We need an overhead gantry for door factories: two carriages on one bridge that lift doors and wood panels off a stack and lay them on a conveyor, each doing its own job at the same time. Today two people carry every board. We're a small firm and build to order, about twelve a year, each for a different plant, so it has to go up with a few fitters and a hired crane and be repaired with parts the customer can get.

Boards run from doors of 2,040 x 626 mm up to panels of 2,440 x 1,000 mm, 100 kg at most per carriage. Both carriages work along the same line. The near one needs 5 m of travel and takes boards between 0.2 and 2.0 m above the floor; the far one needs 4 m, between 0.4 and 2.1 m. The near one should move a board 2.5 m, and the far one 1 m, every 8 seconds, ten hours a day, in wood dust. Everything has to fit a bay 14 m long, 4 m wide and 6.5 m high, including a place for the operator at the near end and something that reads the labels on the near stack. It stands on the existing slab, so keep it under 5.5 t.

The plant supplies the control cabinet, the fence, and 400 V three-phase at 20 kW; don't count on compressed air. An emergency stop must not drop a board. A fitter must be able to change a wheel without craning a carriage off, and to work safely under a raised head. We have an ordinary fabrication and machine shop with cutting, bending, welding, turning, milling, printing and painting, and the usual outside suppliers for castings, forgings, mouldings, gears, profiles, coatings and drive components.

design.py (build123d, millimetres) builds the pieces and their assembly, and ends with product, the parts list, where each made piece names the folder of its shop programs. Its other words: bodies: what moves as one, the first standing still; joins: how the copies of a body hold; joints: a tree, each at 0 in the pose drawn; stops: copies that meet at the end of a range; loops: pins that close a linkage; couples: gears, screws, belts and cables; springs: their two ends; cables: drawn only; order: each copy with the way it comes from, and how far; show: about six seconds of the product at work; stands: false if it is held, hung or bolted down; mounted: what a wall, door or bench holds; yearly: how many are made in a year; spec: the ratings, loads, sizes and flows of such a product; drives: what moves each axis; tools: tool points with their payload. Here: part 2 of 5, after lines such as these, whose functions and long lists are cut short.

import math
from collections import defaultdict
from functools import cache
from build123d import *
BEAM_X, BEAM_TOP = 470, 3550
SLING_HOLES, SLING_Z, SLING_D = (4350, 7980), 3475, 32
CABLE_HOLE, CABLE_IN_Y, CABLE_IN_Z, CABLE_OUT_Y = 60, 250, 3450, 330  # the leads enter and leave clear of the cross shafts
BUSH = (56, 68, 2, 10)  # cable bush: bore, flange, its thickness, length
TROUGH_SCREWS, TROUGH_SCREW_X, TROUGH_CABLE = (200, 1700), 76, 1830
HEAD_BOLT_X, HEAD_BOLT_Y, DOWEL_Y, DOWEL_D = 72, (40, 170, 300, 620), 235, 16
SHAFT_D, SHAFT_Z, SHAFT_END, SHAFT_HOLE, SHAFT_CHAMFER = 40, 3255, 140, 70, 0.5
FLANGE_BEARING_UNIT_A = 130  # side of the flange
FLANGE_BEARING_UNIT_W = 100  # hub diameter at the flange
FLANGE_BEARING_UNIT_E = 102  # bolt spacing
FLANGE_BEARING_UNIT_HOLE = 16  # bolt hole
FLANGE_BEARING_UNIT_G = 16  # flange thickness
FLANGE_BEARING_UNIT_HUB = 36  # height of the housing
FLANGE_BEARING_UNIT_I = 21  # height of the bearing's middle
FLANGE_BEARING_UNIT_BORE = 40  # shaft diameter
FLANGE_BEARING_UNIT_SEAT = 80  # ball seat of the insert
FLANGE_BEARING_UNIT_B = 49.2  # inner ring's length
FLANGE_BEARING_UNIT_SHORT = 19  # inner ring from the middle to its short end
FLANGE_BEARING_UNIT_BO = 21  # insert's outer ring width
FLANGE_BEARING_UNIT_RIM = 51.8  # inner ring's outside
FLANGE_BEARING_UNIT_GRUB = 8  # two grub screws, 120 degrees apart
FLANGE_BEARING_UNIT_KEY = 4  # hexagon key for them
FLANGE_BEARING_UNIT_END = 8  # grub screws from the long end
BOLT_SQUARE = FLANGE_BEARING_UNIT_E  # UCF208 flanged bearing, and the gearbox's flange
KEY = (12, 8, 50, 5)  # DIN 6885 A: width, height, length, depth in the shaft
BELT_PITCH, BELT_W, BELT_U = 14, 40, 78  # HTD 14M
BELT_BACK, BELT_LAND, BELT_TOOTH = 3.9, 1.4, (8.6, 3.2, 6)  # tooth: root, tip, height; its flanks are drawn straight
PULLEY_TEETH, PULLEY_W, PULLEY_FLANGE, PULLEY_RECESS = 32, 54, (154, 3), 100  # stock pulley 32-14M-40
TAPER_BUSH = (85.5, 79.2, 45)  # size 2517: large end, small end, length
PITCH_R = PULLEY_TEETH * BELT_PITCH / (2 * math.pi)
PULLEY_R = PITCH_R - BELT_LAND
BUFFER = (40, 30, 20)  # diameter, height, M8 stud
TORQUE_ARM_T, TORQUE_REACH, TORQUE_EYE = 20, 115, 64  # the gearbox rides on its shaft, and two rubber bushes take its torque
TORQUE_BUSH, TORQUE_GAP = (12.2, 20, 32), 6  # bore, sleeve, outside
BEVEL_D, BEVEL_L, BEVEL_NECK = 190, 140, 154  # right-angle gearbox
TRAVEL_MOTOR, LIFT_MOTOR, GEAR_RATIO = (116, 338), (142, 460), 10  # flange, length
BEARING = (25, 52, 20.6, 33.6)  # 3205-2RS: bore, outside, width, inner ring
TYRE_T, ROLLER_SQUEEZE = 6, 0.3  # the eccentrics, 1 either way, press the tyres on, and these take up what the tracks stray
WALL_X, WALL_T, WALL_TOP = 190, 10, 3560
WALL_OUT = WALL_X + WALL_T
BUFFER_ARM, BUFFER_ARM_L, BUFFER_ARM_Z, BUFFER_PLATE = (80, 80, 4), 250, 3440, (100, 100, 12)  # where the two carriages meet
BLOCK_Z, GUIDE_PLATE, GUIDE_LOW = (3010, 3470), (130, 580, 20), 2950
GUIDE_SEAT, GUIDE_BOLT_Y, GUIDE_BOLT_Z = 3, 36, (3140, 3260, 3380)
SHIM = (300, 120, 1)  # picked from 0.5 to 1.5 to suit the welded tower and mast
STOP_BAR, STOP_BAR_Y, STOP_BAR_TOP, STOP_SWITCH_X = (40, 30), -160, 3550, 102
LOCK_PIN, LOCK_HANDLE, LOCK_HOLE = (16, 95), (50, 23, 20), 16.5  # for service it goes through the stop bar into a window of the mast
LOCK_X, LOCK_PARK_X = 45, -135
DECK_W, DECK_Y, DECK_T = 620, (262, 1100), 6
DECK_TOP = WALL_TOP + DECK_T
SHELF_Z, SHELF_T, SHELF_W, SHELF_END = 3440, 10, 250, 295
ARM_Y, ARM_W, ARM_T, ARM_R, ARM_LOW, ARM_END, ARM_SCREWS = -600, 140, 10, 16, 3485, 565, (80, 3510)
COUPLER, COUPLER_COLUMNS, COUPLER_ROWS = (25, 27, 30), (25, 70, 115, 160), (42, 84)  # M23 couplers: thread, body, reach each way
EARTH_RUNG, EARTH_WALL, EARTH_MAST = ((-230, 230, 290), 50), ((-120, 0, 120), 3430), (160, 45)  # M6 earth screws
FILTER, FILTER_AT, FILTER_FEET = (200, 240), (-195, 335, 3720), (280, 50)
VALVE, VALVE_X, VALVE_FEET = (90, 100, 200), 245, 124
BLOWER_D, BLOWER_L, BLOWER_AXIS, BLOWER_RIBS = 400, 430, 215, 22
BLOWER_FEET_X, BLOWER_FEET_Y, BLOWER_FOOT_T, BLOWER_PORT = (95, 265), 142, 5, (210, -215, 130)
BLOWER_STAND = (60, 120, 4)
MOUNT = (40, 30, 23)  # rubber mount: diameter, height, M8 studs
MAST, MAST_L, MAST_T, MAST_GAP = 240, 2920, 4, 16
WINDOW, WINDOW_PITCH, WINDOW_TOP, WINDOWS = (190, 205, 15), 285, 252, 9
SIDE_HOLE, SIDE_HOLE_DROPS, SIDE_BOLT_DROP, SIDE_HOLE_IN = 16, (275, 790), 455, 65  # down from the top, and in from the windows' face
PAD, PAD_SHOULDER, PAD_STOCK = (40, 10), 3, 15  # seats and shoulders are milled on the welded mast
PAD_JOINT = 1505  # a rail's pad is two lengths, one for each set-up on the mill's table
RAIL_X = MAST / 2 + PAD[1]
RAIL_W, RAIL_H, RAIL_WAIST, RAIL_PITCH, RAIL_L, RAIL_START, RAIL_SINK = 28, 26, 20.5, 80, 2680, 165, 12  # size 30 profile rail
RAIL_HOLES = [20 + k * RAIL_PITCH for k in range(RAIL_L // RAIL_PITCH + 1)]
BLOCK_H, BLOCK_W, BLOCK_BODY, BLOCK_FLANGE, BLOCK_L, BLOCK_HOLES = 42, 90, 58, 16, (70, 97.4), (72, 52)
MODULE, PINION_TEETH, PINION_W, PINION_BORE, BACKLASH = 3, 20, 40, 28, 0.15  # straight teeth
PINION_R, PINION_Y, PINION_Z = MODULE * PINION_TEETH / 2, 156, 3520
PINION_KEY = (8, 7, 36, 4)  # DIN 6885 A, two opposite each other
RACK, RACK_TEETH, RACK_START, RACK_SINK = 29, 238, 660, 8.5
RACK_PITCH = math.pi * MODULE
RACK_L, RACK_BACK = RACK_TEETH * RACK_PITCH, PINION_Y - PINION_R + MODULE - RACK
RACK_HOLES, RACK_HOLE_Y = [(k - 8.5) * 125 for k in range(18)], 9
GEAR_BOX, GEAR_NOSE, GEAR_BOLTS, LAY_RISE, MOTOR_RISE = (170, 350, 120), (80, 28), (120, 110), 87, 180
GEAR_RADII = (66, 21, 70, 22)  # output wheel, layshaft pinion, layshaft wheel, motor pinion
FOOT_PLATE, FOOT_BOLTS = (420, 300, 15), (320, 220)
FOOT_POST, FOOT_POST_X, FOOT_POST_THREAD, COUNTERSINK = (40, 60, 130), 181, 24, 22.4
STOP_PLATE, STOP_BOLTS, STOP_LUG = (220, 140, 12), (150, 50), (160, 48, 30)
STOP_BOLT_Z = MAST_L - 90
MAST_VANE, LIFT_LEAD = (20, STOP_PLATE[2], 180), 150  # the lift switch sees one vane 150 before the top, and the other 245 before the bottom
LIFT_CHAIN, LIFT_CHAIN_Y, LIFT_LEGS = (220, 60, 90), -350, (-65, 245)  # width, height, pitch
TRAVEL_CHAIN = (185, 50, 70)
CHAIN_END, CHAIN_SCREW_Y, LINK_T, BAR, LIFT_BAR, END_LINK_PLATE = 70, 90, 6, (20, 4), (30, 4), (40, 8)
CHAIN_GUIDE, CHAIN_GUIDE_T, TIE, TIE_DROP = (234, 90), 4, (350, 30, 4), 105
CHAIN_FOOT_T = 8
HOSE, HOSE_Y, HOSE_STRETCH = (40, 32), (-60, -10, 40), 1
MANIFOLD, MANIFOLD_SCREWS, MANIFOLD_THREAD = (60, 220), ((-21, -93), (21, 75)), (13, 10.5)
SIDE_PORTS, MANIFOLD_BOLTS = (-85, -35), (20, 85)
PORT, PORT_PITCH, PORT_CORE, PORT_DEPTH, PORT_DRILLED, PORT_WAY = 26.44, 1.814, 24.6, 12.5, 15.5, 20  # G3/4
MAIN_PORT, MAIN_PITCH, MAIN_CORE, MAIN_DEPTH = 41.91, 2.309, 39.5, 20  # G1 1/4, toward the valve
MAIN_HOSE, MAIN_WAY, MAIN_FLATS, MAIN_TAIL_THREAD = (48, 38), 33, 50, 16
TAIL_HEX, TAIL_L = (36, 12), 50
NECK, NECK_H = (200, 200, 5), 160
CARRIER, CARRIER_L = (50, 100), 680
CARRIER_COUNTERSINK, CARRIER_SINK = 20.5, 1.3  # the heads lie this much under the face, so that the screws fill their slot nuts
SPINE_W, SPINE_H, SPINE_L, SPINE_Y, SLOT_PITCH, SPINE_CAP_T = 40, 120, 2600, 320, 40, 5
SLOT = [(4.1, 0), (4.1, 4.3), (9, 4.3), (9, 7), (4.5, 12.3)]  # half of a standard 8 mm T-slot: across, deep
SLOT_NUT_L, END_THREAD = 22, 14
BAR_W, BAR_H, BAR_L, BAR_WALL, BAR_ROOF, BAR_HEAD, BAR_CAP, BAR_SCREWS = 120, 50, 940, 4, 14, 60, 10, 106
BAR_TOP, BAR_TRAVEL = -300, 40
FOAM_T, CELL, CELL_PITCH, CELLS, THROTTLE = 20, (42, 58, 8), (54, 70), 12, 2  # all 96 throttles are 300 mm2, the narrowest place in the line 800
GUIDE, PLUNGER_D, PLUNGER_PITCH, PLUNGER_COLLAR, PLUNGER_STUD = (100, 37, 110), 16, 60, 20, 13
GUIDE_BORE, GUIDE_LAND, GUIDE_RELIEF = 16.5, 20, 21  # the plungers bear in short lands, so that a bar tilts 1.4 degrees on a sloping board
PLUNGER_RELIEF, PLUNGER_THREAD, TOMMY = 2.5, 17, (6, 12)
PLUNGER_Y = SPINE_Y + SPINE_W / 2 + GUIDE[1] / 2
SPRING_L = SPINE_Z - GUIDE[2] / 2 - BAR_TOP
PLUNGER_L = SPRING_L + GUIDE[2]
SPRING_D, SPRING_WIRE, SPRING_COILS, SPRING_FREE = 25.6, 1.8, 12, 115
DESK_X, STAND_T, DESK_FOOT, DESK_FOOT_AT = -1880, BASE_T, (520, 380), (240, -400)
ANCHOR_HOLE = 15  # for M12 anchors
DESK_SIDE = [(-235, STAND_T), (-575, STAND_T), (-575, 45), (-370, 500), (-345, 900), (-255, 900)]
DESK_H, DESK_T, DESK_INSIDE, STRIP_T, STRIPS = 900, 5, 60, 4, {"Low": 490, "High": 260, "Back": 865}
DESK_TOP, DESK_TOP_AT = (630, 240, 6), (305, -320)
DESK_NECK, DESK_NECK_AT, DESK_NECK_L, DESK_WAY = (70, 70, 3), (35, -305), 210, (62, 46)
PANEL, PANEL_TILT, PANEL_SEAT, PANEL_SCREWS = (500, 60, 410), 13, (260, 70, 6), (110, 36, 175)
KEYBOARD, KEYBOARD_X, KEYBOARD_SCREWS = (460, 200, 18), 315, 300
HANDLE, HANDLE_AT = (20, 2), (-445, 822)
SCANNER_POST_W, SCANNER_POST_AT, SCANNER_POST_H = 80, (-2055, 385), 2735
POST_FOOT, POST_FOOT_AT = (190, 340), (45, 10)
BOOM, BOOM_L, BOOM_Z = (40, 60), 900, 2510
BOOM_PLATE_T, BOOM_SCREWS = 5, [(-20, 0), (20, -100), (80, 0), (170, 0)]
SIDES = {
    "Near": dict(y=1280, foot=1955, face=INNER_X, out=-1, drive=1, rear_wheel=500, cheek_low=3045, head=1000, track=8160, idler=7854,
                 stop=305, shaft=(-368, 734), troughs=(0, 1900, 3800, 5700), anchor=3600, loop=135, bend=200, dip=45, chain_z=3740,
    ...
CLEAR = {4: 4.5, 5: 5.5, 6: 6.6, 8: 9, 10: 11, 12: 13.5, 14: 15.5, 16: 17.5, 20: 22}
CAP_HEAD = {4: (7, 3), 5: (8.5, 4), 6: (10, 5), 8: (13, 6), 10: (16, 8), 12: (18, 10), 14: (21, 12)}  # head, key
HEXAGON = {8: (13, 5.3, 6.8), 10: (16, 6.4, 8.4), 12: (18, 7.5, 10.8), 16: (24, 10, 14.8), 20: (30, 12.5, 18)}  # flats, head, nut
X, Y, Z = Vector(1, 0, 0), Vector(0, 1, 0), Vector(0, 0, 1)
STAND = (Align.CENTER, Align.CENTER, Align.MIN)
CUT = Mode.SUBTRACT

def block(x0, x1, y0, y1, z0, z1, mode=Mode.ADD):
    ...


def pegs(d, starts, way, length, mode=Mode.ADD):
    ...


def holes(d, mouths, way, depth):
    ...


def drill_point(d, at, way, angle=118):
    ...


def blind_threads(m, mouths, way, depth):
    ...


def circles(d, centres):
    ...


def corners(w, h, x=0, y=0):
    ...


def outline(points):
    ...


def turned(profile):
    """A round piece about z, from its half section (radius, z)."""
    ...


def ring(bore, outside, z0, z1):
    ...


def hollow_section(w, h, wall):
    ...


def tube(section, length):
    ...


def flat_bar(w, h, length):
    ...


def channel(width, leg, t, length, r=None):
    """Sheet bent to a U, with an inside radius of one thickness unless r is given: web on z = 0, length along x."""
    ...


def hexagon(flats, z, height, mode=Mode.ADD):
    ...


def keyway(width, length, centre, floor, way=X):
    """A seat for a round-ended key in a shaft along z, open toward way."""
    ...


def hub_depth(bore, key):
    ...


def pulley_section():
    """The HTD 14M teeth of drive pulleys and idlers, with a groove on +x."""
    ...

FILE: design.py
def make_buffer_plate():
    with BuildPart() as plate:
        with BuildSketch():
            RectangleRounded(*BUFFER_PLATE[:2], 10)
            circles(12, [(0, 0)])
        extrude(amount=BUFFER_PLATE[2])
    return plate.part


def make_stop_bar():
    with BuildPart() as bar:
        Box(*STOP_BAR, 2 * WALL_X)
        holes(12, [(STOP_BAR[0] / 2, 0, STOP_SWITCH_X)], -X, STOP_BAR[0])
        holes(LOCK_HOLE, [(STOP_BAR[0] / 2, 0, LOCK_X)], -X, STOP_BAR[0])
        holes(LOCK_HOLE, [(0, STOP_BAR[1] / 2, LOCK_PARK_X)], -Y, STOP_BAR[1])
    return bar.part


def blower_feet(side):
    x, y, turn = SIDES[side]["blower"]
    return [(x + (-a if turn else a), y + s * BLOWER_FEET_Y) for a in BLOWER_FEET_X for s in (-1, 1)]


FILTER_SCREWS = corners(*FILTER_FEET, FILTER_AT[0] + FILTER[1] / 2, FILTER_AT[1])
VALVE_SCREWS = [(VALVE_X + s * 25, FILTER_AT[1] + s * VALVE_FEET / 2) for s in (-1, 1)]
HOSE_BEND = 3 * MAIN_HOSE[0]
HOSE_DROP_Y = FILTER_AT[1] + VALVE[1] / 2 + TAIL_L + HOSE_BEND


def make_deck():
    with BuildPart() as deck:
        with BuildSketch():
            with Locations((0, DECK_Y[0])):
                RectangleRounded(DECK_W, DECK_Y[1] - DECK_Y[0], 20, align=(Align.CENTER, Align.MIN))
            with Locations((VALVE_X, HOSE_DROP_Y - 5)):
                SlotOverall(70, 56, rotation=90, mode=CUT)
            circles(CLEAR[8], blower_feet("Far") + FILTER_SCREWS + VALVE_SCREWS)
        extrude(amount=DECK_T)
    return deck.part


STAND_L = 2 * BLOWER_FEET_Y + 60


def make_blower_stand():
    with BuildPart() as stand:
        add(tube(BLOWER_STAND, STAND_L))
        holes(CLEAR[8], [(0, BLOWER_STAND[1] / 2, STAND_L / 2 + s * BLOWER_FEET_Y) for s in (-1, 1)], -Y, BLOWER_STAND[2])
    return stand.part


GUIDE_BACKS = (LIFT_LEGS[0] - LIFT_CHAIN[1] / 2 - 3 - CHAIN_GUIDE_T, LIFT_LEGS[1] + LIFT_CHAIN[1] / 2 + CHAIN_GUIDE_T)
FIXED_END_Z = SHELF_Z + 10
TIE_HOLE = 50  # from the back of a chain guide


def make_chain_shelf():
    with BuildPart() as shelf:
        with BuildSketch():
            with Locations((-WALL_OUT, 0)):
                Rectangle(WALL_OUT + SHELF_END, SHELF_W, align=(Align.MIN, Align.CENTER))
            with Locations((GUIDE_BACKS[0] + CHAIN_GUIDE_T, 0)):
                Rectangle(LIFT_CHAIN[1] + 15, CHAIN_GUIDE[0] - 2 * CHAIN_GUIDE_T, align=(Align.MIN, Align.CENTER), mode=CUT)
            with Locations((LIFT_LEGS[1], HOSE_Y[1])):
                SlotCenterToCenter(HOSE_Y[2] - HOSE_Y[0], 44, rotation=90, mode=CUT)
            circles(CLEAR[8], [(LIFT_LEGS[1] + x, y) for x, y in MANIFOLD_SCREWS])
        extrude(amount=SHELF_T)
    return shelf.part


def chain_guide(side):
    length, t = SIDES[side]["guide_top"] - SHELF_Z, CHAIN_GUIDE_T
    with BuildPart() as guide:
        add(channel(*CHAIN_GUIDE, t, length))
        holes(CLEAR[8], [(FIXED_END_Z - SHELF_Z + CHAIN_END / 2, s * CHAIN_SCREW_Y, 0) for s in (-1, 1)], Z, t)
        holes(4, [(length - TIE_DROP, -CHAIN_GUIDE[0] / 2, TIE_HOLE)], Y, CHAIN_GUIDE[0])
    return guide.part


def make_near_chain_guide():
    return chain_guide("Near")


def make_far_chain_guide():
    return chain_guide("Far")


TIE_PITCH = GUIDE_BACKS[1] - GUIDE_BACKS[0] - 2 * TIE_HOLE


def make_tie_bar():
    with BuildPart() as bar:
        with BuildSketch():
            RectangleRounded(*TIE[:2], 4)
            circles(CLEAR[4], [(s * TIE_PITCH / 2, 0) for s in (-1, 1)])
        extrude(amount=TIE[2])
    return bar.part


def arm_top(side):
    return SIDES[side]["chain_z"] - TRAVEL_CHAIN[1] / 2


def chain_arm(side):
    """It lies upside down: the chain's seat on z = 0, the leg at y = 0."""
    reach, leg = ARM_END - WALL_OUT, arm_top(side) - ARM_LOW
    with BuildPart() as arm:
        with Locations((-ARM_W / 2, reach, 0)):
            add(channel(2 * reach, leg, ARM_T, ARM_W, ARM_R))
        block(-ARM_W, ARM_W, reach, 3 * reach, 0, leg, CUT)
        holes(6, [(0, BEAM_X - WALL_OUT + s * TROUGH_SCREW_X, 0) for s in (-1, 1)], Z, ARM_T)
        holes(10, [(s * ARM_SCREWS[0] / 2, 0, arm_top(side) - ARM_SCREWS[1]) for s in (-1, 1)], Y, ARM_T)
    return arm.part


def make_near_chain_arm():
    return chain_arm("Near")


def make_far_chain_arm():
    return chain_arm("Far")


GUIDE_BLOCK_HOLES = [p for z in BLOCK_Z for p in corners(*BLOCK_HOLES[::-1], z - GUIDE_LOW)]
GUIDE_THREADS = [(z - GUIDE_LOW, s * GUIDE_BOLT_Y) for z in GUIDE_BOLT_Z for s in (-1, 1)]
GUIDE_SEAT_PLAY = 0.4
GUIDE_SEAT_Y = (-BLOCK_W / 2 - GUIDE_SEAT_PLAY, BLOCK_W / 2)


def make_guide_plate():
    """x up the tower; the runner blocks sit in a seat on top, against its +y shoulder."""
    w, length, t = GUIDE_PLATE
    with BuildPart() as plate:
        block(0, length, -w / 2, w / 2, -t, 0)
        block(0, length, *GUIDE_SEAT_Y, -GUIDE_SEAT, 0, CUT)
        holes(CLEAR[10], [(x, y, 0) for x, y in GUIDE_BLOCK_HOLES], -Z, t)
        holes(12, [(x, y, 0) for x, y in GUIDE_THREADS], -Z, t)
    return plate.part


def make_guide_shim():
    with BuildPart() as shim:
        with BuildSketch():
            RectangleRounded(*SHIM[:2], 5)
            circles(CLEAR[12], [(z - GUIDE_BOLT_Z[1], s * GUIDE_BOLT_Y) for z in GUIDE_BOLT_Z for s in (-1, 1)])
        extrude(amount=SHIM[2])
    return shim.part


# ======== Mast
def make_mast_vane():
    return flat_bar(*MAST_VANE)


def make_mast_shell():
    """Half of the mast; x runs up it."""
    with BuildPart() as shell:
        add(channel(MAST, (MAST - MAST_GAP) / 2, MAST_T, MAST_L))
        with BuildSketch():
            with Locations(*[(MAST_L - WINDOW_TOP - k * WINDOW_PITCH, 0) for k in range(WINDOWS)]):
                RectangleRounded(WINDOW[1], WINDOW[0], WINDOW[2])
        extrude(amount=MAST_T, mode=CUT)
        holes(CLEAR[10], [(x, y, 0) for x, y in corners(*STOP_BOLTS[::-1], STOP_BOLT_Z)], Z, MAST_T)
        for d, drops in ((SLING_D, [70]), (SIDE_HOLE, SIDE_HOLE_DROPS), (CLEAR[10], [SIDE_BOLT_DROP])):
            holes(d, [(MAST_L - drop, -MAST / 2, SIDE_HOLE_IN) for drop in drops], Y, MAST)
    return shell.part


def pad(length, edge, screws):
    """It lies on y = 0; its seat runs from x = edge, where the shoulder stands, to its +x side."""
    w, t = PAD
    with BuildPart() as bar:
        block(-w / 2, w / 2, 0, t + PAD_SHOULDER, 0, length)
        block(edge, w / 2, t, t + PAD_SHOULDER, 0, length, CUT)
        holes(8, [(x, t, z) for x, z in screws], -Y, t)
    return bar.part


RACK_PAD_Y, RACK_PAD_L = (MAST - PAD[0]) / 2, 2245
RAIL_SEAT, UPPER_RAIL_SEAT = ((high - low, -RAIL_W / 2, [(0, RAIL_START + z - low) for z in RAIL_HOLES if low < RAIL_START + z < high]) for low, high in ((0, PAD_JOINT), (PAD_JOINT, MAST_L)))
RACK_SEAT = (RACK_PAD_L, RACK_BACK - RACK_PAD_Y, [(RACK_BACK + RACK_HOLE_Y - RACK_PAD_Y, RACK_PAD_L / 2 + z) for z in RACK_HOLES])


def make_rail_pad():
    return pad(*RAIL_SEAT)


def make_upper_rail_pad():
    return pad(*UPPER_RAIL_SEAT)


def make_rack_pad():
    return pad(*RACK_SEAT)


def flange_plate(posts):
    with BuildPart() as plate:
        with BuildSketch():
            RectangleRounded(*FOOT_PLATE[:2], 15)
            RectangleRounded(170, 170, 20, mode=CUT)
            circles(CLEAR[12], corners(*FOOT_BOLTS))
        extrude(amount=FOOT_PLATE[2])
        if posts:
            with Locations(*[Plane((s * FOOT_POST_X, 0, 0), z_dir=-Z).location for s in (-1, 1)]):
                CounterSinkHole(CLEAR[10] / 2, COUNTERSINK / 2, counter_sink_angle=90)
    return plate.part


def make_foot_plate():
    return flange_plate(True)


def make_neck_flange():
    return flange_plate(False)


def make_neck_tube():
    return tube(NECK, NECK_H - 2 * FOOT_PLATE[2])


def make_foot_post():
    with BuildPart() as post:
        Box(*FOOT_POST, align=STAND)
        blind_threads(8, [(0, 0, FOOT_POST[2])], -Z, FOOT_POST_THREAD)
        blind_threads(10, [(0, 0, 0)], Z, FOOT_POST_THREAD)
    return post.part


def make_chain_foot():
    """x along the bridge from the middle of the lift chain, y up from the mast's foot."""
    w, mast, plate = LIFT_CHAIN[0] / 2 + 10, -LIFT_CHAIN_Y - MAST / 2, -LIFT_CHAIN_Y - FOOT_PLATE[1] / 2
    with BuildPart() as foot:
        with BuildSketch():
            Polygon((-w, 0), (0, 0), (0, -MANIFOLD[0]), (w, -MANIFOLD[0]), (plate - 20, 0), (mast, 0), (mast, 90), (-w, 90), align=None)
            circles(CLEAR[8], [(s * CHAIN_SCREW_Y, 5 + CHAIN_END / 2) for s in (-1, 1)] + [(y, -MANIFOLD[0] / 2) for y in MANIFOLD_BOLTS])
            circles(6, [EARTH_MAST])
        extrude(amount=CHAIN_FOOT_T)
    return foot.part


def make_stop_plate():
    with BuildPart() as plate:
        with BuildSketch():
            RectangleRounded(*STOP_PLATE[:2], 8)
            circles(CLEAR[10], corners(*STOP_BOLTS, 0, STOP_BOLT_Z - MAST_L + STOP_PLATE[1] / 2))
        extrude(amount=STOP_PLATE[2])
    return plate.part


STOP_LUG_Y = -MAST / 2 - STOP_PLATE[2] - STOP_LUG[1] / 2


def make_stop_lug():
    with BuildPart() as lug:
        Box(STOP_LUG[1], STOP_LUG[2], STOP_LUG[0])
        holes(8, [(STOP_BAR_Y - STOP_LUG_Y, STOP_LUG[2] / 2, 0)], -Y, STOP_LUG[2])
    return lug.part


def make_pinion():
    """Involute teeth, 20 degrees, one of them on +x; each keyway lies under a tooth."""
    pressure = math.radians(20)
    base, root, tip = PINION_R * math.cos(pressure), PINION_R - 1.25 * MODULE, PINION_R + MODULE
    involute = lambda a: math.tan(a) - a
    half = lambda r: (RACK_PITCH / 2 - BACKLASH) / (2 * PINION_R) + involute(pressure) - involute(math.acos(min(base / r, 1)))
    radii = [base + (tip - base) * (k / 5) ** 1.5 for k in range(6)]
    at = lambda r, a: (r * math.cos(a), r * math.sin(a))
    with BuildPart() as pinion:
        with BuildSketch():
            with BuildLine():
                for k in range(PINION_TEETH):
                    a, step = 2 * math.pi * k / PINION_TEETH, 2 * math.pi / PINION_TEETH
                    Line(at(root, a - half(base)), at(base, a - half(base)))
                    Spline(*[at(r, a - half(r)) for r in radii])
                    ThreePointArc(at(tip, a - half(tip)), at(tip, a), at(tip, a + half(tip)))
                    Spline(*[at(r, a + half(r)) for r in radii[::-1]])
                    Line(at(base, a + half(base)), at(root, a + half(base)))
                    ThreePointArc(at(root, a + half(base)), at(root, a + step / 2), at(root, a + step - half(base)))
            make_face()
            circles(PINION_BORE, [(0, 0)])
        extrude(amount=PINION_W)
        Box(2 * hub_depth(PINION_BORE, PINION_KEY), PINION_KEY[0], PINION_W, align=STAND, mode=CUT)
    return pinion.part


def manifold_holes(on_gripper):
    """Depth of the main bore; mouth and direction of each port and of each screw hole."""
    half, ports = MANIFOLD[0] / 2, [((0, MANIFOLD[0] / 2, z), -Y) for z in HOSE_Y]
    if on_gripper:
        return MANIFOLD[1] - 14, ports + [((s * half, 0, z), -s * X) for s in (-1, 1) for z in SIDE_PORTS], [((half, 0, z), -X) for z in MANIFOLD_BOLTS]
    return MANIFOLD[1] - 40, ports, [((-x, half, z), -Y) for x, z in MANIFOLD_SCREWS]


MANIFOLD_ENDS = {True: (PORT, PORT_CORE, PORT_DEPTH), False: (MAIN_PORT, MAIN_CORE, MAIN_DEPTH)}  # the open end's thread, the bore, and how deep every port is tapped


def manifold(on_gripper):
    """Along z, with three G3/4 ports in its +y face; the bore is open at +z."""
    (side, length), (depth, ports, screws), (end, bore, tapped) = MANIFOLD, manifold_holes(on_gripper), MANIFOLD_ENDS[on_gripper]
    with BuildPart() as body:
        Box(side, side, length)
        holes(bore, [(0, 0, length / 2)], -Z, depth)
        drill_point(bore, (0, 0, length / 2 - depth), -Z)
        holes(end, [(0, 0, length / 2)], -Z, tapped)
        for mouth, way in ports:
            holes(PORT, [mouth], way, tapped)
            holes(PORT_CORE, [mouth], way, PORT_DRILLED)
            holes(PORT_WAY, [mouth], way, side / 2 - 6)
        for mouth, way in screws:
            blind_threads(8, [mouth], way, MANIFOLD_THREAD[on_gripper])
    return body.part


def make_tower_manifold():
    return manifold(False)


def make_gripper_manifold():
    return manifold(True)


# ======== Gripper
def make_carrier():
    with BuildPart() as carrier:
        Box(*CARRIER, CARRIER_L, align=STAND)
        holes(CLEAR[12], [(0, CARRIER[1] / 2, (CARRIER_L + s * FOOT_BOLTS[1]) / 2) for s in (-1, 1)], -Y, CARRIER[1])
        with Locations(Plane((0, -CARRIER[1] / 2, CARRIER_L / 2), x_dir=Z, z_dir=-Y)):
            with Locations((-SPINE_Y, 0), (SPINE_Y, 0)):
                CounterSinkHole(CLEAR[8] / 2, CARRIER_COUNTERSINK / 2, counter_sink_angle=90)
    return carrier.part


def slotted(w, h):
    """Outline of an aluminium profile with 8 mm T-slots at 40 centres on each face."""
    slot = [(-a, d) for a, d in SLOT] + SLOT[::-1]
    row = lambda size: [(k - (size // SLOT_PITCH - 1) / 2) * SLOT_PITCH for k in range(size // SLOT_PITCH)]
    x, y = w / 2, h / 2
    half = [(x, 2 - y), *[(x - d, c + a) for c in row(h) for a, d in slot], (x, y - 2), (x - 2, y), *[(-c - a, y - d) for c in row(w) for a, d in slot], (2 - x, y)]
    return half + [(-a, -b) for a, b in half]


def spine_section():
    void = [(-16, -7), (-12, -7), (-5, -12), (5, -12), (12, -7), (16, -7)]
    return slotted(SPINE_W, SPINE_H), [[(x, c + y) for x, y in void + [(-x, -y) for x, y in void]] for c in (-SLOT_PITCH / 2, SLOT_PITCH / 2)]


def profile(section):
    with BuildSketch() as sketch:
        Polygon(*section[0], align=None)
        for void in section[1]:
            Polygon(*void, align=None, mode=CUT)
    return sketch.sketch


def make_spine():
    with BuildPart() as spine:
        extrude(profile(spine_section()), SPINE_L / 2, both=True)
        for s in (-1, 1):
            blind_threads(6, [(0, y, s * SPINE_L / 2) for y in (-SLOT_PITCH, SLOT_PITCH)], -s * Z, END_THREAD)
    return spine.part


def make_spine_cap():
    with BuildPart() as cap:
        with BuildSketch():
            RectangleRounded(SPINE_W, SPINE_H, 3)
            circles(CLEAR[6], [(0, -SLOT_PITCH), (0, SLOT_PITCH)])
        extrude(amount=SPINE_CAP_T)
    return cap.part


def make_plunger_guide():
    """Its back lies on y = 0."""
    w, d, h = GUIDE
    with BuildPart() as guide:
        block(-w / 2, w / 2, 0, d, -h, 0)
        for x in (-PLUNGER_PITCH / 2, PLUNGER_PITCH / 2):
            holes(GUIDE_BORE, [(x, d / 2, 0)], -Z, h)
            holes(GUIDE_RELIEF, [(x, d / 2, 0)], -Z, h - GUIDE_LAND)
            drill_point(GUIDE_RELIEF, (x, d / 2, GUIDE_LAND - h), -Z)
        holes(CLEAR[8], [(0, d, s * SLOT_PITCH - h / 2) for s in (-1, 1)], -Y, d)
    return guide.part


def make_plunger():
    r, collar, shoulder = PLUNGER_D / 2, PLUNGER_COLLAR / 2, SPRING_L - BAR_TRAVEL
    with BuildPart() as plunger:
        add(turned([(0, -PLUNGER_STUD), (4, -PLUNGER_STUD), (5, 1 - PLUNGER_STUD), (5, -PLUNGER_RELIEF), (4, -PLUNGER_RELIEF), (4, 0), (collar, 0), (collar, shoulder), (r, shoulder),
                    (r, PLUNGER_L - 0.8), (r - 0.8, PLUNGER_L), (0, PLUNGER_L)]))
        blind_threads(8, [(0, 0, PLUNGER_L)], -Z, PLUNGER_THREAD)
        holes(TOMMY[0], [(collar, 0, TOMMY[1])], -X, 2 * collar)  # for a tommy bar
    return plunger.part


def make_plunger_spring():
    return turned([(SPRING_D / 2 - SPRING_WIRE, 0), (SPRING_D / 2, 0), (SPRING_D / 2, SPRING_L), (SPRING_D / 2 - SPRING_WIRE, SPRING_L)])


BAR_ENDS = (BAR_HEAD - BAR_L / 2, BAR_L / 2 - BAR_CAP)
CELL_PLACES = [(s * CELL_PITCH[0] / 2, sum(BAR_ENDS) / 2 + (k - (CELLS - 1) / 2) * CELL_PITCH[1]) for k in range(CELLS) for s in (-1, 1)]
PLUNGERS = corners(PLUNGER_PITCH, 2 * PLUNGER_Y)


def bar_section():
    """Outline and air channel; the roof's top is y = 0, and a rib at each side takes the end screws."""
    w, m = BAR_W / 2, -BAR_H / 2
    side = [(w - BAR_WALL, BAR_WALL - BAR_H), (w - BAR_WALL, m - 7), (w - 14, m - 7), (w - 14, m + 7), (w - BAR_WALL, m + 7), (w - BAR_WALL, -BAR_ROOF)]
    return [(-w, -BAR_H), (w, -BAR_H), (w, 0), (-w, 0)], [side + [(-x, y) for x, y in side[::-1]]]

def make_suction_bar():
    """Along z; the foam goes on its -y face."""
    with BuildPart() as bar:
        extrude(Pos(0, 0, BAR_ENDS[0]) * profile(bar_section()), BAR_ENDS[1] - BAR_ENDS[0], dir=Z)
        holes(10, [(x, 0, z) for x, z in PLUNGERS], -Y, BAR_ROOF)
        holes(PORT, [(0, 0, 0)], -Y, BAR_ROOF)
        holes(THROTTLE, [(x, -BAR_H, z) for x, z in CELL_PLACES], Y, BAR_WALL)
        for z, way in zip(BAR_ENDS, (Z, -Z)):
            blind_threads(6, [(s * BAR_SCREWS / 2, -BAR_H / 2, z) for s in (-1, 1)], way, END_THREAD)
    return bar.part


HEAD_POCKET = (84, 30, 40, 8.5)


def make_bar_head():
    """The face that meets the bar is z = 0."""
    with BuildPart() as head:
        Box(BAR_W, BAR_H, BAR_HEAD, align=(Align.CENTER, Align.CENTER, Align.MAX))
        with BuildSketch():
            RectangleRounded(*HEAD_POCKET[:2], HEAD_POCKET[3])
        extrude(amount=-HEAD_POCKET[2], mode=CUT)
        holes(CLEAR[6], [(s * BAR_SCREWS / 2, 0, 0) for s in (-1, 1)], -Z, BAR_HEAD)
    return head.part


def make_bar_cap():
    with BuildPart() as cap:
        with BuildSketch():
            Rectangle(BAR_W + 6, BAR_H)
            circles(CLEAR[6], [(s * BAR_SCREWS / 2, 0) for s in (-1, 1)])
        extrude(amount=BAR_CAP)
    return cap.part


def make_foam_pad():
    with BuildPart() as pad:
        with BuildSketch():
            with Locations((0, sum(BAR_ENDS) / 2)):
                Rectangle(BAR_W, BAR_ENDS[1] - BAR_ENDS[0])
            with Locations(*CELL_PLACES):
                RectangleRounded(*CELL, mode=CUT)
        extrude(amount=FOAM_T)
    return pad.part


# ======== Operator desk
def floor_holes(size, at):
    return corners(size[0] - 44, size[1] - 44, *at)


def make_desk_foot():
    with BuildPart() as foot:
        with BuildSketch():
            with Locations(DESK_FOOT_AT):
                RectangleRounded(*DESK_FOOT, 15)
            circles(ANCHOR_HOLE, desk_anchors())
        extrude(amount=STAND_T)
    return foot.part


def desk_anchors():
    return corners(DESK_FOOT[0] - 160, DESK_FOOT[1] - 60, DESK_FOOT_AT[0] + 50, DESK_FOOT_AT[1])


def make_desk_side():
    with BuildPart() as side:
        extrude(outline(DESK_SIDE), DESK_T, dir=Z)
    return side.part


def make_low_desk_strip():
    return flat_bar(DESK_INSIDE, STRIP_T, STRIPS["Low"])


def make_high_desk_strip():
    return flat_bar(DESK_INSIDE, STRIP_T, STRIPS["High"])


def make_back_desk_strip():
    return flat_bar(DESK_INSIDE, STRIP_T, STRIPS["Back"])


def make_desk_top():
    with BuildPart() as top:
        with BuildSketch():
            with Locations(DESK_TOP_AT):
                Rectangle(*DESK_TOP[:2])
            with Locations(DESK_NECK_AT):
                RectangleRounded(*DESK_WAY, 12, mode=CUT)
            circles(CLEAR[6], [(KEYBOARD_X + s * KEYBOARD_SCREWS / 2, DESK_TOP_AT[1]) for s in (-1, 1)])
        extrude(amount=DESK_TOP[2])
    return top.part


def make_desk_neck():
    with BuildPart() as neck:
        extrude(hollow_section(*DESK_NECK), DESK_NECK_L + 20)
        split(bisect_by=Plane((0, 0, DESK_NECK_L), z_dir=-Z.rotate(Axis.X, -PANEL_TILT)))
    return neck.part


PANEL_HOLES = corners(*PANEL_SCREWS)


def make_panel_seat():
    w, d, t = PANEL_SEAT
    with BuildPart() as seat:
        with BuildSketch():
            with Locations((w / 2 - 6, 0)):
                RectangleRounded(w, d + 6, 4)
            with Locations((DESK_NECK_AT[0], 0)):
                RectangleRounded(*DESK_WAY, 12, mode=CUT)
            circles(CLEAR[6], PANEL_HOLES)
        extrude(amount=t)
    return seat.part


HANDLE_L = DESK_TOP[0] - 2 * DESK_T


def make_handle_bracket():
    y, z = HANDLE_AT
    with BuildPart() as bracket:
        extrude(outline([(y + 115, DESK_H), (y + 45, DESK_H), (y - 16, z + 8), (y - 16, z - 16), (y + 16, z - 16)]), DESK_T, dir=Z)
    return bracket.part


def make_desk_handle():
    return ring(HANDLE[0] - 2 * HANDLE[1], HANDLE[0], 0, HANDLE_L)


# ======== Scanner post
POST_SCREWS = corners(SLOT_PITCH, SLOT_PITCH)


def make_scanner_foot():
    with BuildPart() as foot:
        with BuildSketch():
            with Locations(POST_FOOT_AT):
                RectangleRounded(*POST_FOOT, 10)
            circles(ANCHOR_HOLE, floor_holes(POST_FOOT, POST_FOOT_AT))
        extrude(amount=STAND_T)
        with Locations(*[Plane((x, y, 0), z_dir=-Z).location for x, y in POST_SCREWS]):
            CounterSinkHole(CLEAR[10] / 2, COUNTERSINK / 2, counter_sink_angle=90)
    return foot.part


def post_section():
    void = [(-6, -22), (6, -22), (10, -10), (22, -6), (22, 6), (10, 10)]
    return slotted(SCANNER_POST_W, SCANNER_POST_W), [void + [(-x, -y) for x, y in void]]


def make_scanner_post():
    with BuildPart() as post:
        extrude(profile(post_section()), SCANNER_POST_H - STAND_T, dir=Z)
        blind_threads(10, [(x, y, 0) for x, y in POST_SCREWS], Z, FOOT_POST_THREAD)
    return post.part


def boom_section():
    return slotted(*BOOM), []


def make_scanner_boom():
    with BuildPart() as boom:
        extrude(profile(boom_section()), BOOM_L, dir=Z)
    return boom.part


def make_boom_plate():
    """x along the boom from the post's axis, y up from the boom's axis."""
    grid = [(x, y) for x in range(-20, 180, 30) for y in (-25, -50, -75) if x - 1.6 * y < 200]
    with BuildPart() as plate:
        with BuildSketch():
            Polygon((-40, 30), (-40, -125), (40, -125), (200, -30), (200, 30), align=None)
            circles(CLEAR[8], BOOM_SCREWS + grid)
        extrude(amount=BOOM_PLATE_T)
    return plate.part


# ======== Bought units
def make_cap_screw(m, length):
    head, key = CAP_HEAD[m]
    with BuildPart() as screw:
        add(turned([(0, -length), (m / 2 - 0.6, -length), (m / 2, 0.6 - length), (m / 2, 0), (head / 2, 0), (head / 2, 0.9 * m), (head / 2 - 0.1 * m, m), (0, m)]))
        hexagon(key, 0.45 * m, m, CUT)
    return screw.part


def make_hex_bolt(m, length):
    with BuildPart() as bolt:
        pegs(m, [(0, 0, 0)], -Z, length)
        hexagon(HEXAGON[m][0], 0, HEXAGON[m][1])
    return bolt.part


def make_nut(m):
    with BuildPart() as nut:
        hexagon(HEXAGON[m][0], 0, HEXAGON[m][2])
        holes(m, [(0, 0, 0)], Z, HEXAGON[m][2])
    return nut.part


def make_washer(bore, outside, t):
    return ring(bore, outside, 0, t)


def make_lock_nut(m):
    flats, _, height = HEXAGON[m]
    with BuildPart() as nut:
        add(make_nut(m))
        add(ring(m, 0.94 * flats, height, height + 0.3 * m))
    return nut.part


LUG_REACH, LUG_WIRE_Z = 26.5, 3.4


def make_earth_lug():
    with BuildPart() as lug:
        pegs(12, [(0, 0, 0)], Z, 1)
        block(0, 14, -3, 3, 0, 1)
        block(12, 14, -2, 2, 0, LUG_WIRE_Z)
        pegs(6.6, [(12, 0, LUG_WIRE_Z)], X, LUG_REACH - 12)
        holes(6.4, [(0, 0, 0)], Z, 1)
    return lug.part


def make_coupler():
    """A screened M23 bulkhead coupler, keyed at both ends; its collar bears on z = 0."""
    screw, body, reach = COUPLER
    with BuildPart() as coupler:
        pegs(screw, [(0, 0, 0)], -Z, 12)
        pegs(23, [(0, 0, 0)], -Z, reach)
        pegs(body, [(0, 0, 0)], Z, reach)
        hexagon(30, 0, 4)
    return coupler.part


def make_coupler_nut():
    with BuildPart() as nut:
        hexagon(30, 0, 4)
        holes(COUPLER[0], [(0, 0, 0)], Z, 4)
    return nut.part


def make_hose_cuff(hose):
    """A hose's end on its tail, with the worm-drive clip."""
    start = TAIL_HEX[1] + 2
    with BuildPart() as cuff:
        pegs(hose[0] + 1, [(0, 0, start)], Z, 30)
        pegs(hose[0] + 2.6, [(0, 0, start + 9)], Z, 12)
        pegs(9, [(hose[0] / 2 + 3, -11, start + 15)], Y, 22)
        holes(hose[1], [(0, 0, start)], Z, 30)
    return cuff.part


def make_button_screw(length):
    with BuildPart() as screw:
        add(turned([(0, -length), (3, -length), (3, 0), (5.25, 0), (5.25, 0.5), (4.3, 1.9), (2.5, 3.3), (0, 3.3)]))
        hexagon(4, 1.2, 3, CUT)
    return screw.part


def make_countersunk_screw(m, length):
    with BuildPart() as screw:
        add(turned([(0, -length), (m / 2, -length), (m / 2, -0.62 * m), (1.12 * m, 0), (0, 0)]))
        hexagon({4: 2.5, 8: 5, 10: 6}[m], -0.44 * m, 5, CUT)
    return screw.part


def make_anchor(m, grip):
    """Stud, washer and nut of a resin anchor; what lies in the concrete is not drawn."""
    flats, _, height = HEXAGON[m]
    with BuildPart() as anchor:
        pegs(m, [(0, 0, -grip)], Z, grip + height + 12)
        pegs(2.2 * m, [(0, 0, 0)], Z, 3)
        hexagon(flats, 3, height)
    return anchor.part


def make_dowel():
    r = DOWEL_D / 2
    return turned([(0, 0), (r - 1.6, 0), (r, 1.6), (r, 34.4), (r - 1.6, 36), (0, 36)])


def make_key(size):
    with BuildPart() as key:
        with BuildSketch(Plane((0, 0, 0), x_dir=Z, z_dir=X)):
            SlotOverall(size[2], size[0])
        extrude(amount=size[1])
    return key.part


def make_buffer():
    d, h, stud = BUFFER
    return turned([(0, -stud), (4, -stud), (4, 0), (d / 2, 0), (d / 2, h - 4), (d / 2 - 4, h), (0, h)])


def make_cellular_buffer(size):
    d, length, stud = size
    return turned([(0, -stud), (6, -stud), (6, 0), (d / 2, 0), (d / 2, length - 8), (d / 2 - 8, length), (0, length)])


def make_pulley():
    """The taper bush goes in from +z."""
    (flange, t), (large, small, hub) = PULLEY_FLANGE, TAPER_BUSH
    with BuildPart() as pulley:
        extrude(pulley_section(), PULLEY_W)
        pegs(flange, [(0, 0, 0), (0, 0, PULLEY_W - t)], Z, t)
        add(turned([(0, 0), (PULLEY_RECESS / 2, 0), (PULLEY_RECESS / 2, PULLEY_W - hub), (small / 2, PULLEY_W - hub), (large / 2, PULLEY_W), (0, PULLEY_W)]), mode=CUT)
    return pulley.part


def make_taper_bush():
    """Slit opposite its keyway; two grub screws draw it into the pulley and shut it on the shaft."""
    large, small, length = TAPER_BUSH
    with BuildPart() as bush:
        add(turned([(SHAFT_D / 2, PULLEY_W - length), (small / 2, PULLEY_W - length), (large / 2, PULLEY_W), (SHAFT_D / 2, PULLEY_W)]))
        block(0, hub_depth(SHAFT_D, KEY), -KEY[0] / 2, KEY[0] / 2, 0, PULLEY_W, CUT)
        block(-large, 0, -1, 1, 0, PULLEY_W, CUT)
        holes(12, [(0, s * (large / 2 - 8), PULLEY_W) for s in (-1, 1)], -Z, 3)  # the grub screws' sockets
    return bush.part


def make_bush_sleeve():
    return ring(*TORQUE_BUSH[:2], 0, TORQUE_ARM_T + 2 * TORQUE_GAP)


def make_bush_rubber():
    return ring(TORQUE_BUSH[1], TORQUE_BUSH[2] + 0.6, TORQUE_GAP, TORQUE_GAP + TORQUE_ARM_T)


def make_lock_pin():
    (d, length), (w, deep, h) = LOCK_PIN, LOCK_HANDLE
    with BuildPart() as pin:
        add(turned([(0, -length), (d / 2 - 2, -length), (d / 2, 2 - length), (d / 2, 0), (11, 0), (11, 3), (6, 3), (6, h + 8), (0, h + 8)]))
        with BuildSketch(Plane.XY.offset(3)):
            SlotOverall(w, deep)
        extrude(amount=h)
    return pin.part


def make_cable_bush():
    (bore, flange, t, length), r = BUSH, CABLE_HOLE / 2 + 0.7
    return turned([(bore / 2, -length), (r - 1, -length), (r, 1 - length), (r, 0), (flange / 2, 0), (flange / 2, t), (bore / 2, t)])


def make_rubber_mount():
    d, h, stud = MOUNT
    return turned([(0, -stud), (4, -stud), (4, 0), (d / 2, 0), (d / 2, h), (4, h), (4, h + stud), (0, h + stud)])


def make_flange_bearing_unit_housing():
    with BuildPart() as housing:
        with BuildSketch():
            RectangleRounded(FLANGE_BEARING_UNIT_A, FLANGE_BEARING_UNIT_A, (FLANGE_BEARING_UNIT_A - FLANGE_BEARING_UNIT_E) / 2)
        extrude(amount=FLANGE_BEARING_UNIT_G)
        fillet(housing.edges().group_by(Axis.Z)[-1], 1.5)
        with Locations((0, 0, FLANGE_BEARING_UNIT_G)):
            Cone(FLANGE_BEARING_UNIT_W / 2 - 0.5, 0.46 * FLANGE_BEARING_UNIT_W, FLANGE_BEARING_UNIT_HUB - FLANGE_BEARING_UNIT_G, align=(Align.CENTER, Align.CENTER, Align.MIN))
        with Locations(Pos(0, 0, (FLANGE_BEARING_UNIT_G + FLANGE_BEARING_UNIT_HUB) / 2 + 1) * Rot(0, 0, -90) * Rot(0, 90, 0)):  # the grease nipple
            Cylinder(3.5, FLANGE_BEARING_UNIT_W / 2 + 4, align=(Align.CENTER, Align.CENTER, Align.MIN))
            Cylinder(2.2, FLANGE_BEARING_UNIT_W / 2 + 8, align=(Align.CENTER, Align.CENTER, Align.MIN))
        with Locations((0, 0, FLANGE_BEARING_UNIT_I)):
            Sphere(FLANGE_BEARING_UNIT_SEAT / 2 + 0.05, mode=Mode.SUBTRACT)  # the insert swivels in this seat
        with Locations((0, 0, FLANGE_BEARING_UNIT_I / 2)):
            Box(FLANGE_BEARING_UNIT_SEAT + 0.1, FLANGE_BEARING_UNIT_BO + 0.6, FLANGE_BEARING_UNIT_I, mode=Mode.SUBTRACT)  # the insert goes in here, turned on edge
        Cylinder(0.42 * FLANGE_BEARING_UNIT_A, 0.7 * FLANGE_BEARING_UNIT_G, mode=Mode.SUBTRACT)  # the back is hollow
        with GridLocations(FLANGE_BEARING_UNIT_E, FLANGE_BEARING_UNIT_E, 2, 2):
            Cylinder(FLANGE_BEARING_UNIT_HOLE / 2, 3 * FLANGE_BEARING_UNIT_G, mode=Mode.SUBTRACT)
    return housing.part


def make_flange_bearing_unit_outer_ring():
    with BuildPart() as ring:
        Sphere(FLANGE_BEARING_UNIT_SEAT / 2)
        Cylinder(FLANGE_BEARING_UNIT_SEAT, FLANGE_BEARING_UNIT_BO, mode=Mode.INTERSECT)
        Cylinder(FLANGE_BEARING_UNIT_RIM / 2 + 0.05, FLANGE_BEARING_UNIT_BO, mode=Mode.SUBTRACT)
        with Locations((0, 0, -FLANGE_BEARING_UNIT_BO / 2), (0, 0, FLANGE_BEARING_UNIT_BO / 2)):
            Cylinder(0.2 * FLANGE_BEARING_UNIT_RIM + 0.3 * FLANGE_BEARING_UNIT_SEAT, 2.4, mode=Mode.SUBTRACT)  # the seals lie a little deep
    return Pos(0, 0, FLANGE_BEARING_UNIT_I) * ring.part


def make_flange_bearing_unit_inner_ring():
    with BuildPart() as ring:
        Cylinder(FLANGE_BEARING_UNIT_RIM / 2, FLANGE_BEARING_UNIT_B, align=(Align.CENTER, Align.CENTER, Align.MIN))
        chamfer(ring.edges().filter_by(GeomType.CIRCLE), 0.6)
        Cylinder(FLANGE_BEARING_UNIT_BORE / 2, 3 * FLANGE_BEARING_UNIT_B, mode=Mode.SUBTRACT)
        for turn in (-100, 20):
            side = Pos(0, 0, FLANGE_BEARING_UNIT_B - FLANGE_BEARING_UNIT_END) * Rot(0, 0, turn) * Pos(FLANGE_BEARING_UNIT_RIM / 2, 0, 0) * Rot(0, 90, 0)
            with Locations(side):
                Cylinder(FLANGE_BEARING_UNIT_GRUB / 2, 1.6, mode=Mode.SUBTRACT)  # a grub screw, just under the surface
            with BuildSketch(Plane(side)):
                RegularPolygon(FLANGE_BEARING_UNIT_KEY / math.sqrt(3), 6)
            extrude(amount=-3, mode=Mode.SUBTRACT)
    return Pos(0, 0, FLANGE_BEARING_UNIT_I - FLANGE_BEARING_UNIT_SHORT) * ring.part


def make_inner_ring():
    bore, _, w, rim = BEARING
    return turned([(bore / 2, 1), (bore / 2 + 1, 0), (rim / 2, 0), (rim / 2, 4), (rim / 2 + 3, 4), (rim / 2 + 3, w - 4), (rim / 2, w - 4), (rim / 2, w), (bore / 2 + 1, w), (bore / 2, w - 1)])


def make_outer_ring():
    _, outside, w, rim = BEARING
    r = rim / 2 + 0.05
    return turned([(r, 0), (outside / 2 - 1, 0), (outside / 2, 1), (outside / 2, w - 1), (outside / 2 - 1, w), (r, w), (r, w - 3.95), (r + 3, w - 3.95), (r + 3, 3.95), (r, 3.95)])


def make_roller_stud(size):
    _, w, stud, length, collar, collar_l = size[:6]
    a, b, c = stud / 2, stud / 2 + 6, collar / 2 - 0.01
    with BuildPart() as bolt:
        add(turned([(0, -length), (a, -length), (a, -collar_l), (c, -collar_l), (c, 0), (b, 0), (b, 1.95), (a + 2, 1.95), (a + 2, w + 2.05), (b, w + 2.05), (b, w + 4), (0, w + 4)]))
        hexagon(12, w - 4, 8, CUT)
    return bolt.part


def make_roller_nut(size):
    with BuildPart() as nut:
        hexagon(size[7], 0, size[2] / 2)
        holes(size[2], [(0, 0, 0)], Z, size[2] / 2)
    return nut.part


def make_roller_ring(size):
    return ring(size[2] + 4.06, size[0] - 2 * TYRE_T, 2, size[1] + 2)


def make_roller_tyre(size):
    r, w = size[0] / 2, size[1]
    return turned([(r - TYRE_T, 2), (r - 1, 2), (r, 3), (r, w + 1), (r - 1, w + 2), (r - TYRE_T, w + 2)])


def make_belt(side):
    """Cut from the roll; its ends meet inside the jaws. The pulley is at the origin, the idler on +x."""
    centres, turn = SIDES[side]["idler"], math.pi * PITCH_R
    root, tip, height = BELT_TOOTH

    def point(s, r):
        s %= 2 * (centres + turn)
        back, s = divmod(s, centres + turn)
        a = max(s - centres, 0) / PITCH_R
        x, y = min(s, centres) + r * math.sin(a), r * math.cos(a)
        return (centres - x, -y) if back else (x, y)

    tooth = [(-root / 2, PULLEY_R + 0.06), (-tip / 2, PULLEY_R - height), (tip / 2, PULLEY_R - height), (root / 2, PULLEY_R + 0.06)]
    inside = [point(k * BELT_PITCH + s, r) for k in range(PULLEY_TEETH + 2 * centres // BELT_PITCH) for s, r in tooth]
    with BuildPart() as belt:
        with BuildSketch(mode=Mode.PRIVATE) as back:
            with Locations((centres / 2, 0)):
                SlotCenterToCenter(centres, 2 * (PITCH_R + BELT_BACK))
        extrude(Face(back.sketch.face().outer_wire(), [Wire.make_polygon(inside)]), BELT_W, dir=Z)
    return belt.part


def make_rail():
    with BuildPart() as rail:
        extrude(Plane.YZ * rail_section(0), RAIL_L, dir=X)
        with Locations(*[(x, 0, RAIL_H) for x in RAIL_HOLES]):
            CounterBoreHole(CLEAR[8] / 2, 7, RAIL_SINK, RAIL_H)
    return rail.part


def rail_section(play):
    w, n, h = RAIL_W / 2 + play, RAIL_WAIST / 2 + play, RAIL_H
    side = [(w, -play), (w, 0.45 * h), (n, 0.58 * h), (n, 0.68 * h), (w, 0.8 * h), (w, 0.95 * h + play), (w - 0.05 * h, h + play)]
    return outline(side + [(-x, y) for x, y in side[::-1]])


def make_runner_block():
    steel, whole = BLOCK_L
    with BuildPart() as runner:
        block(-steel / 2, steel / 2, -BLOCK_BODY / 2, BLOCK_BODY / 2, 6, BLOCK_H)
        block(-steel / 2, steel / 2, -BLOCK_W / 2, BLOCK_W / 2, BLOCK_H - BLOCK_FLANGE, BLOCK_H)
        block(-whole / 2, whole / 2, 1 - BLOCK_BODY / 2, BLOCK_BODY / 2 - 1, 6, BLOCK_H - 2)  # end caps with double wipers
        extrude(Plane.YZ * rail_section(0.08), whole, both=True, mode=CUT)
        holes(10, [(x, y, BLOCK_H) for x, y in corners(*BLOCK_HOLES[::-1])], -Z, BLOCK_FLANGE)
    return runner.part


def make_rack():
    line, flank = RACK - MODULE, math.tan(math.radians(20))
    root, wide, narrow = line - 1.25 * MODULE, RACK_PITCH / 4 + MODULE * flank, RACK_PITCH / 4 - 1.25 * MODULE * flank
    tooth = [(narrow, root), (wide, RACK), (RACK_PITCH - wide, RACK), (RACK_PITCH - narrow, root)]
    teeth = [(k * RACK_PITCH + x - RACK_L / 2, y) for k in range(RACK_TEETH) for x, y in tooth]
    with BuildPart() as rack:
        extrude(Face(Wire.make_polygon([(RACK_L / 2, root), (RACK_L / 2, 0), (-RACK_L / 2, 0), (-RACK_L / 2, root), *teeth])), RACK, dir=Z)
        with Locations(*[(x, RACK_HOLE_Y, RACK) for x in RACK_HOLES]):
            CounterBoreHole(CLEAR[8] / 2, 7, RACK_SINK, RACK)
    return rack.part


# A servo stands on its flange at z = 0: stator, rear shield, brake and encoder follow along z.
def servo_plugs(size):
    flange, length = size
    return [(flange / 2 + 34, s * 20, 0.84 * length) for s in (-1, 1)]


def make_servo_case(size):
    flange, length = size
    with BuildPart() as case:
        with BuildSketch():
            RectangleRounded(flange, flange, 10)
        extrude(amount=14)
        with BuildSketch(Plane.XY.offset(14)):
            RectangleRounded(flange, flange, 10)
            with Locations(*corners(flange - 12, flange - 12)):  # room for the flange screws
                Circle(20, mode=CUT)
            with PolarLocations(flange / 2, 4):
                with GridLocations(1, 16, 1, 3):
                    Rectangle(5, 5, mode=CUT)
        extrude(amount=0.72 * length - 14)
        add(turned([(0, 0.72 * length), (0.49 * flange, 0.72 * length), (0.49 * flange, length - 10), (0.49 * flange - 10, length), (0, length)]))
        pegs(13, [(x, y, 14) for x, y in corners(0.8 * flange, 0.8 * flange)], Z, 8)
        pegs(27, servo_plugs(size), -X, 45)  # M23 plugs: power with brake, and encoder
        holes(0.86 * flange, [(0, 0, 20)], Z, 0.66 * length - 20)
        holes(0.86 * flange, [(0, 0, 0.72 * length)], Z, 0.25 * length)
        holes(24.06, [(0, 0, 0)], Z, 0.8 * length)
    return case.part


def make_stator(size):
    return ring(0.54 * size[0] + 1, 0.86 * size[0], 36, 0.6 * size[1])


def make_brake(size):
    return ring(25, 0.86 * size[0], 0.72 * size[1], 0.86 * size[1])


def make_encoder(size):
    return ring(25, 58, 0.86 * size[1], 0.95 * size[1])


def make_rotor(size, pinion, start, end):
    """With the gearbox's first pinion on its nose, drawn without teeth."""
    r, length = 0.27 * size[0], size[1]
    return turned([(0, -end), (pinion, -end), (pinion, -start), (12, -start), (12, 20.05), (18, 20.05), (18, 36), (r, 36), (r, 0.6 * length), (18, 0.6 * length),
                   (18, 0.66 * length - 0.05), (12, 0.66 * length - 0.05), (12, 0.94 * length), (0, 0.94 * length)])


def make_bevel_case():
    """The hollow shaft runs along z, the motor stands on +y."""
    r, flange = BEVEL_D / 2, TRAVEL_MOTOR[0]
    with BuildPart() as case:
        add(turned([(0, 0), (r, 0), (r, 20), (r - 8, 26), (r - 8, BEVEL_L - 26), (r, BEVEL_L - 20), (r, BEVEL_L), (0, BEVEL_L)]))
        pegs(106, [(0, 0, BEVEL_L / 2)], Y, BEVEL_NECK)
        block(-flange / 2, flange / 2, BEVEL_NECK - 14, BEVEL_NECK, (BEVEL_L - flange) / 2, (BEVEL_L + flange) / 2)
        holes(126, [(0, 0, 24.95)], Z, BEVEL_L - 49.9)
        holes(60.06, [(0, 0, 0)], Z, BEVEL_L)
        holes(52, [(0, 0, BEVEL_L / 2)], Y, 70)
        holes(24.06, [(0, 0, BEVEL_L / 2)], Y, BEVEL_NECK)
        holes(CLEAR[14], [(x, y, 0) for x, y in corners(BOLT_SQUARE, BOLT_SQUARE)], Z, BEVEL_L)
    return case.part


def make_hollow_shaft():
    bore, end = SHAFT_D / 2 + 0.01, BEVEL_L - 25
    with BuildPart() as shaft:
        add(turned([(bore, 2), (30, 2), (30, 25), (62, 25), (62, 45.2), (30, 45.2), (30, end - 12), (36, end - 12), (36, end), (30, end), (30, BEVEL_L - 2), (bore, BEVEL_L - 2)]))
        block(0, hub_depth(SHAFT_D, KEY), -KEY[0] / 2, KEY[0] / 2, 0, BEVEL_L, CUT)
    return shaft.part


def make_lift_gear_case():
    """The output shaft is on the z axis; its nose points to -z."""
    w, h, depth = GEAR_BOX
    with BuildPart() as case:
        with BuildSketch():
            with Locations((0, (h - w) / 2)):
                RectangleRounded(w, h, 30)
        extrude(amount=depth)
        fillet(case.edges().group_by(Axis.Z)[-1], 8)
        pegs(GEAR_NOSE[0], [(0, 0, 0)], -Z, GEAR_NOSE[1])
        with BuildSketch(Plane.XY.offset(24.95)):
            with Locations((0, MOTOR_RISE / 2)):
                SlotCenterToCenter(MOTOR_RISE, 146, rotation=90)
        extrude(amount=70.1, mode=CUT)
        holes(40.06, [(0, 0, -GEAR_NOSE[1])], Z, 60)
        holes(30.06, [(0, LAY_RISE, 7)], Z, depth - 14)
        holes(24.06, [(0, MOTOR_RISE, depth)], -Z, 30)
        holes(10, [(x, y, 0) for x, y in corners(*GEAR_BOLTS)], Z, 20)
    return case.part


PINION_SEAT = RAIL_X - WALL_OUT  # where the pinion begins on the output shaft


def make_lift_output():
    r, end, wheel, nose = PINION_BORE / 2 - 0.005, PINION_SEAT + 0.5, GEAR_RADII[0] - 0.25, -GEAR_NOSE[1] - 0.05
    with BuildPart() as shaft:
        add(turned([(0, end), (r - 0.5, end), (r, end + 0.5), (r, PINION_SEAT + PINION_W), (24, PINION_SEAT + PINION_W), (24, nose), (20, nose), (20, 25), (wheel, 25), (wheel, 55), (0, 55)]))
        for way in (X, -X):
            keyway(PINION_KEY[0], PINION_KEY[2], PINION_SEAT + PINION_W / 2 + 0.5, PINION_BORE / 2 - PINION_KEY[3], way)
        holes(10, [(0, 0, end)], Z, 22)
    return shaft.part


def make_layshaft():
    a, b = GEAR_RADII[1] - 0.25, GEAR_RADII[2] + 0.25
    return turned([(0, 8), (15, 8), (15, 25), (a, 25), (a, 62), (b, 62), (b, 92), (a, 92), (a, 95), (15, 95), (15, 112), (0, 112)])


def make_blower():
    """Side channel blower: the ribbed cover looks to -z, the motor lies behind it, the foot is at -y."""
    r, low = BLOWER_D / 2, -BLOWER_AXIS
    port = (BLOWER_PORT[1], BLOWER_PORT[2] + low)
    with BuildPart() as blower:
        with BuildSketch(Plane.XZ):
            with BuildLine():
                Polyline((105, 34), (42, 34), (42, 0), (0, 0), (0, BLOWER_L), (72, BLOWER_L), (94, BLOWER_L - 22), (94, 320), (80, 320), (80, 125), (140, 125))
                ThreePointArc((140, 125), (172, 112), (r - 14, 78))
                Polyline((r - 14, 78), (r - 6, 78), (r - 6, 58), (r - 14, 58))
                ThreePointArc((r - 14, 58), (152, 12), (105, 34))
            make_face()
        revolve(axis=Axis.Z)
        fin = outline([(38, 2), (165, 2), (r - 8, 20), (r, 50), (r, 95), (172, 122), (130, 100), (38, 60)])
        rib = extrude(Plane.XZ * fin, 3, both=True, mode=Mode.PRIVATE)
        with PolarLocations(0, BLOWER_RIBS):
            add(rib)
        with Locations((0, 0, 225)):  # the motor's fins
            with PolarLocations(84, 18):
                Box(16, 4, 180)
        block(-55, 55, 75, 140, 150, 270)  # terminal box
        pegs(104, [(s * 66, low + 56, 60) for s in (-1, 1)], Z, 290)  # silencers
        block(-165, 165, low, low + BLOWER_FOOT_T, BLOWER_FEET_X[0] - 25, BLOWER_FEET_X[1] + 25)
        add(turned([(0, -10), (50, -10), (62, 2), (62, BLOWER_PORT[0] - 10), (50, BLOWER_PORT[0]), (20, BLOWER_PORT[0]), (20, BLOWER_PORT[0] + TAIL_L), (0, BLOWER_PORT[0] + TAIL_L)])
            .moved(Pos(*port)))  # inlet can with the relief valve
        holes(32, [(*port, BLOWER_PORT[0] + TAIL_L)], -Z, 70)
        holes(CLEAR[8], [(s * BLOWER_FEET_Y, low, z) for s in (-1, 1) for z in BLOWER_FEET_X], Y, BLOWER_FOOT_T)
    return blower.part


FILTER_TOP_PORT = 170


def make_filter():
    """The lid looks to -z, the foot is at -y."""
    r, length, low = FILTER[0] / 2, FILTER[1], DECK_TOP - FILTER_AT[2]
    with BuildPart() as can:
        add(turned([(0, 0), (22, 0), (26, 8), (r - 18, 8), (r - 14, 0), (r, 0), (r, 30), (r - 8, 32), (r - 8, length - 15), (r - 25, length), (20, length), (20, length + TAIL_L), (0, length + TAIL_L)]))
        with Locations((0, 0, 6)):
            with PolarLocations(52, 6):
                Box(66, 7, 8)
        pegs(40, [(0, 0, FILTER_TOP_PORT)], Y, r + 40)
        for z in (45, length - 45):
            block(-40, 40, low, 20 - r, z - 4, z + 4)
        block(-40, 40, low, low + 5, (length - FILTER_FEET[0]) / 2 - 12, (length + FILTER_FEET[0]) / 2 + 12)
        holes(2 * r - 22, [(0, 0, 34)], Z, length - 54)
        holes(32, [(0, 0, length + TAIL_L)], -Z, 80)
        holes(32, [(0, r + 40, FILTER_TOP_PORT)], -Y, 60)
        holes(CLEAR[8], [(x, low, z) for z, x in corners(*FILTER_FEET, length / 2)], Y, 5)
    return can.part


VALVE_OUT = SHELF_Z - SHELF_T - MANIFOLD[0] / 2 + 2 * HOSE_BEND - DECK_TOP  # height of the port toward the gripper
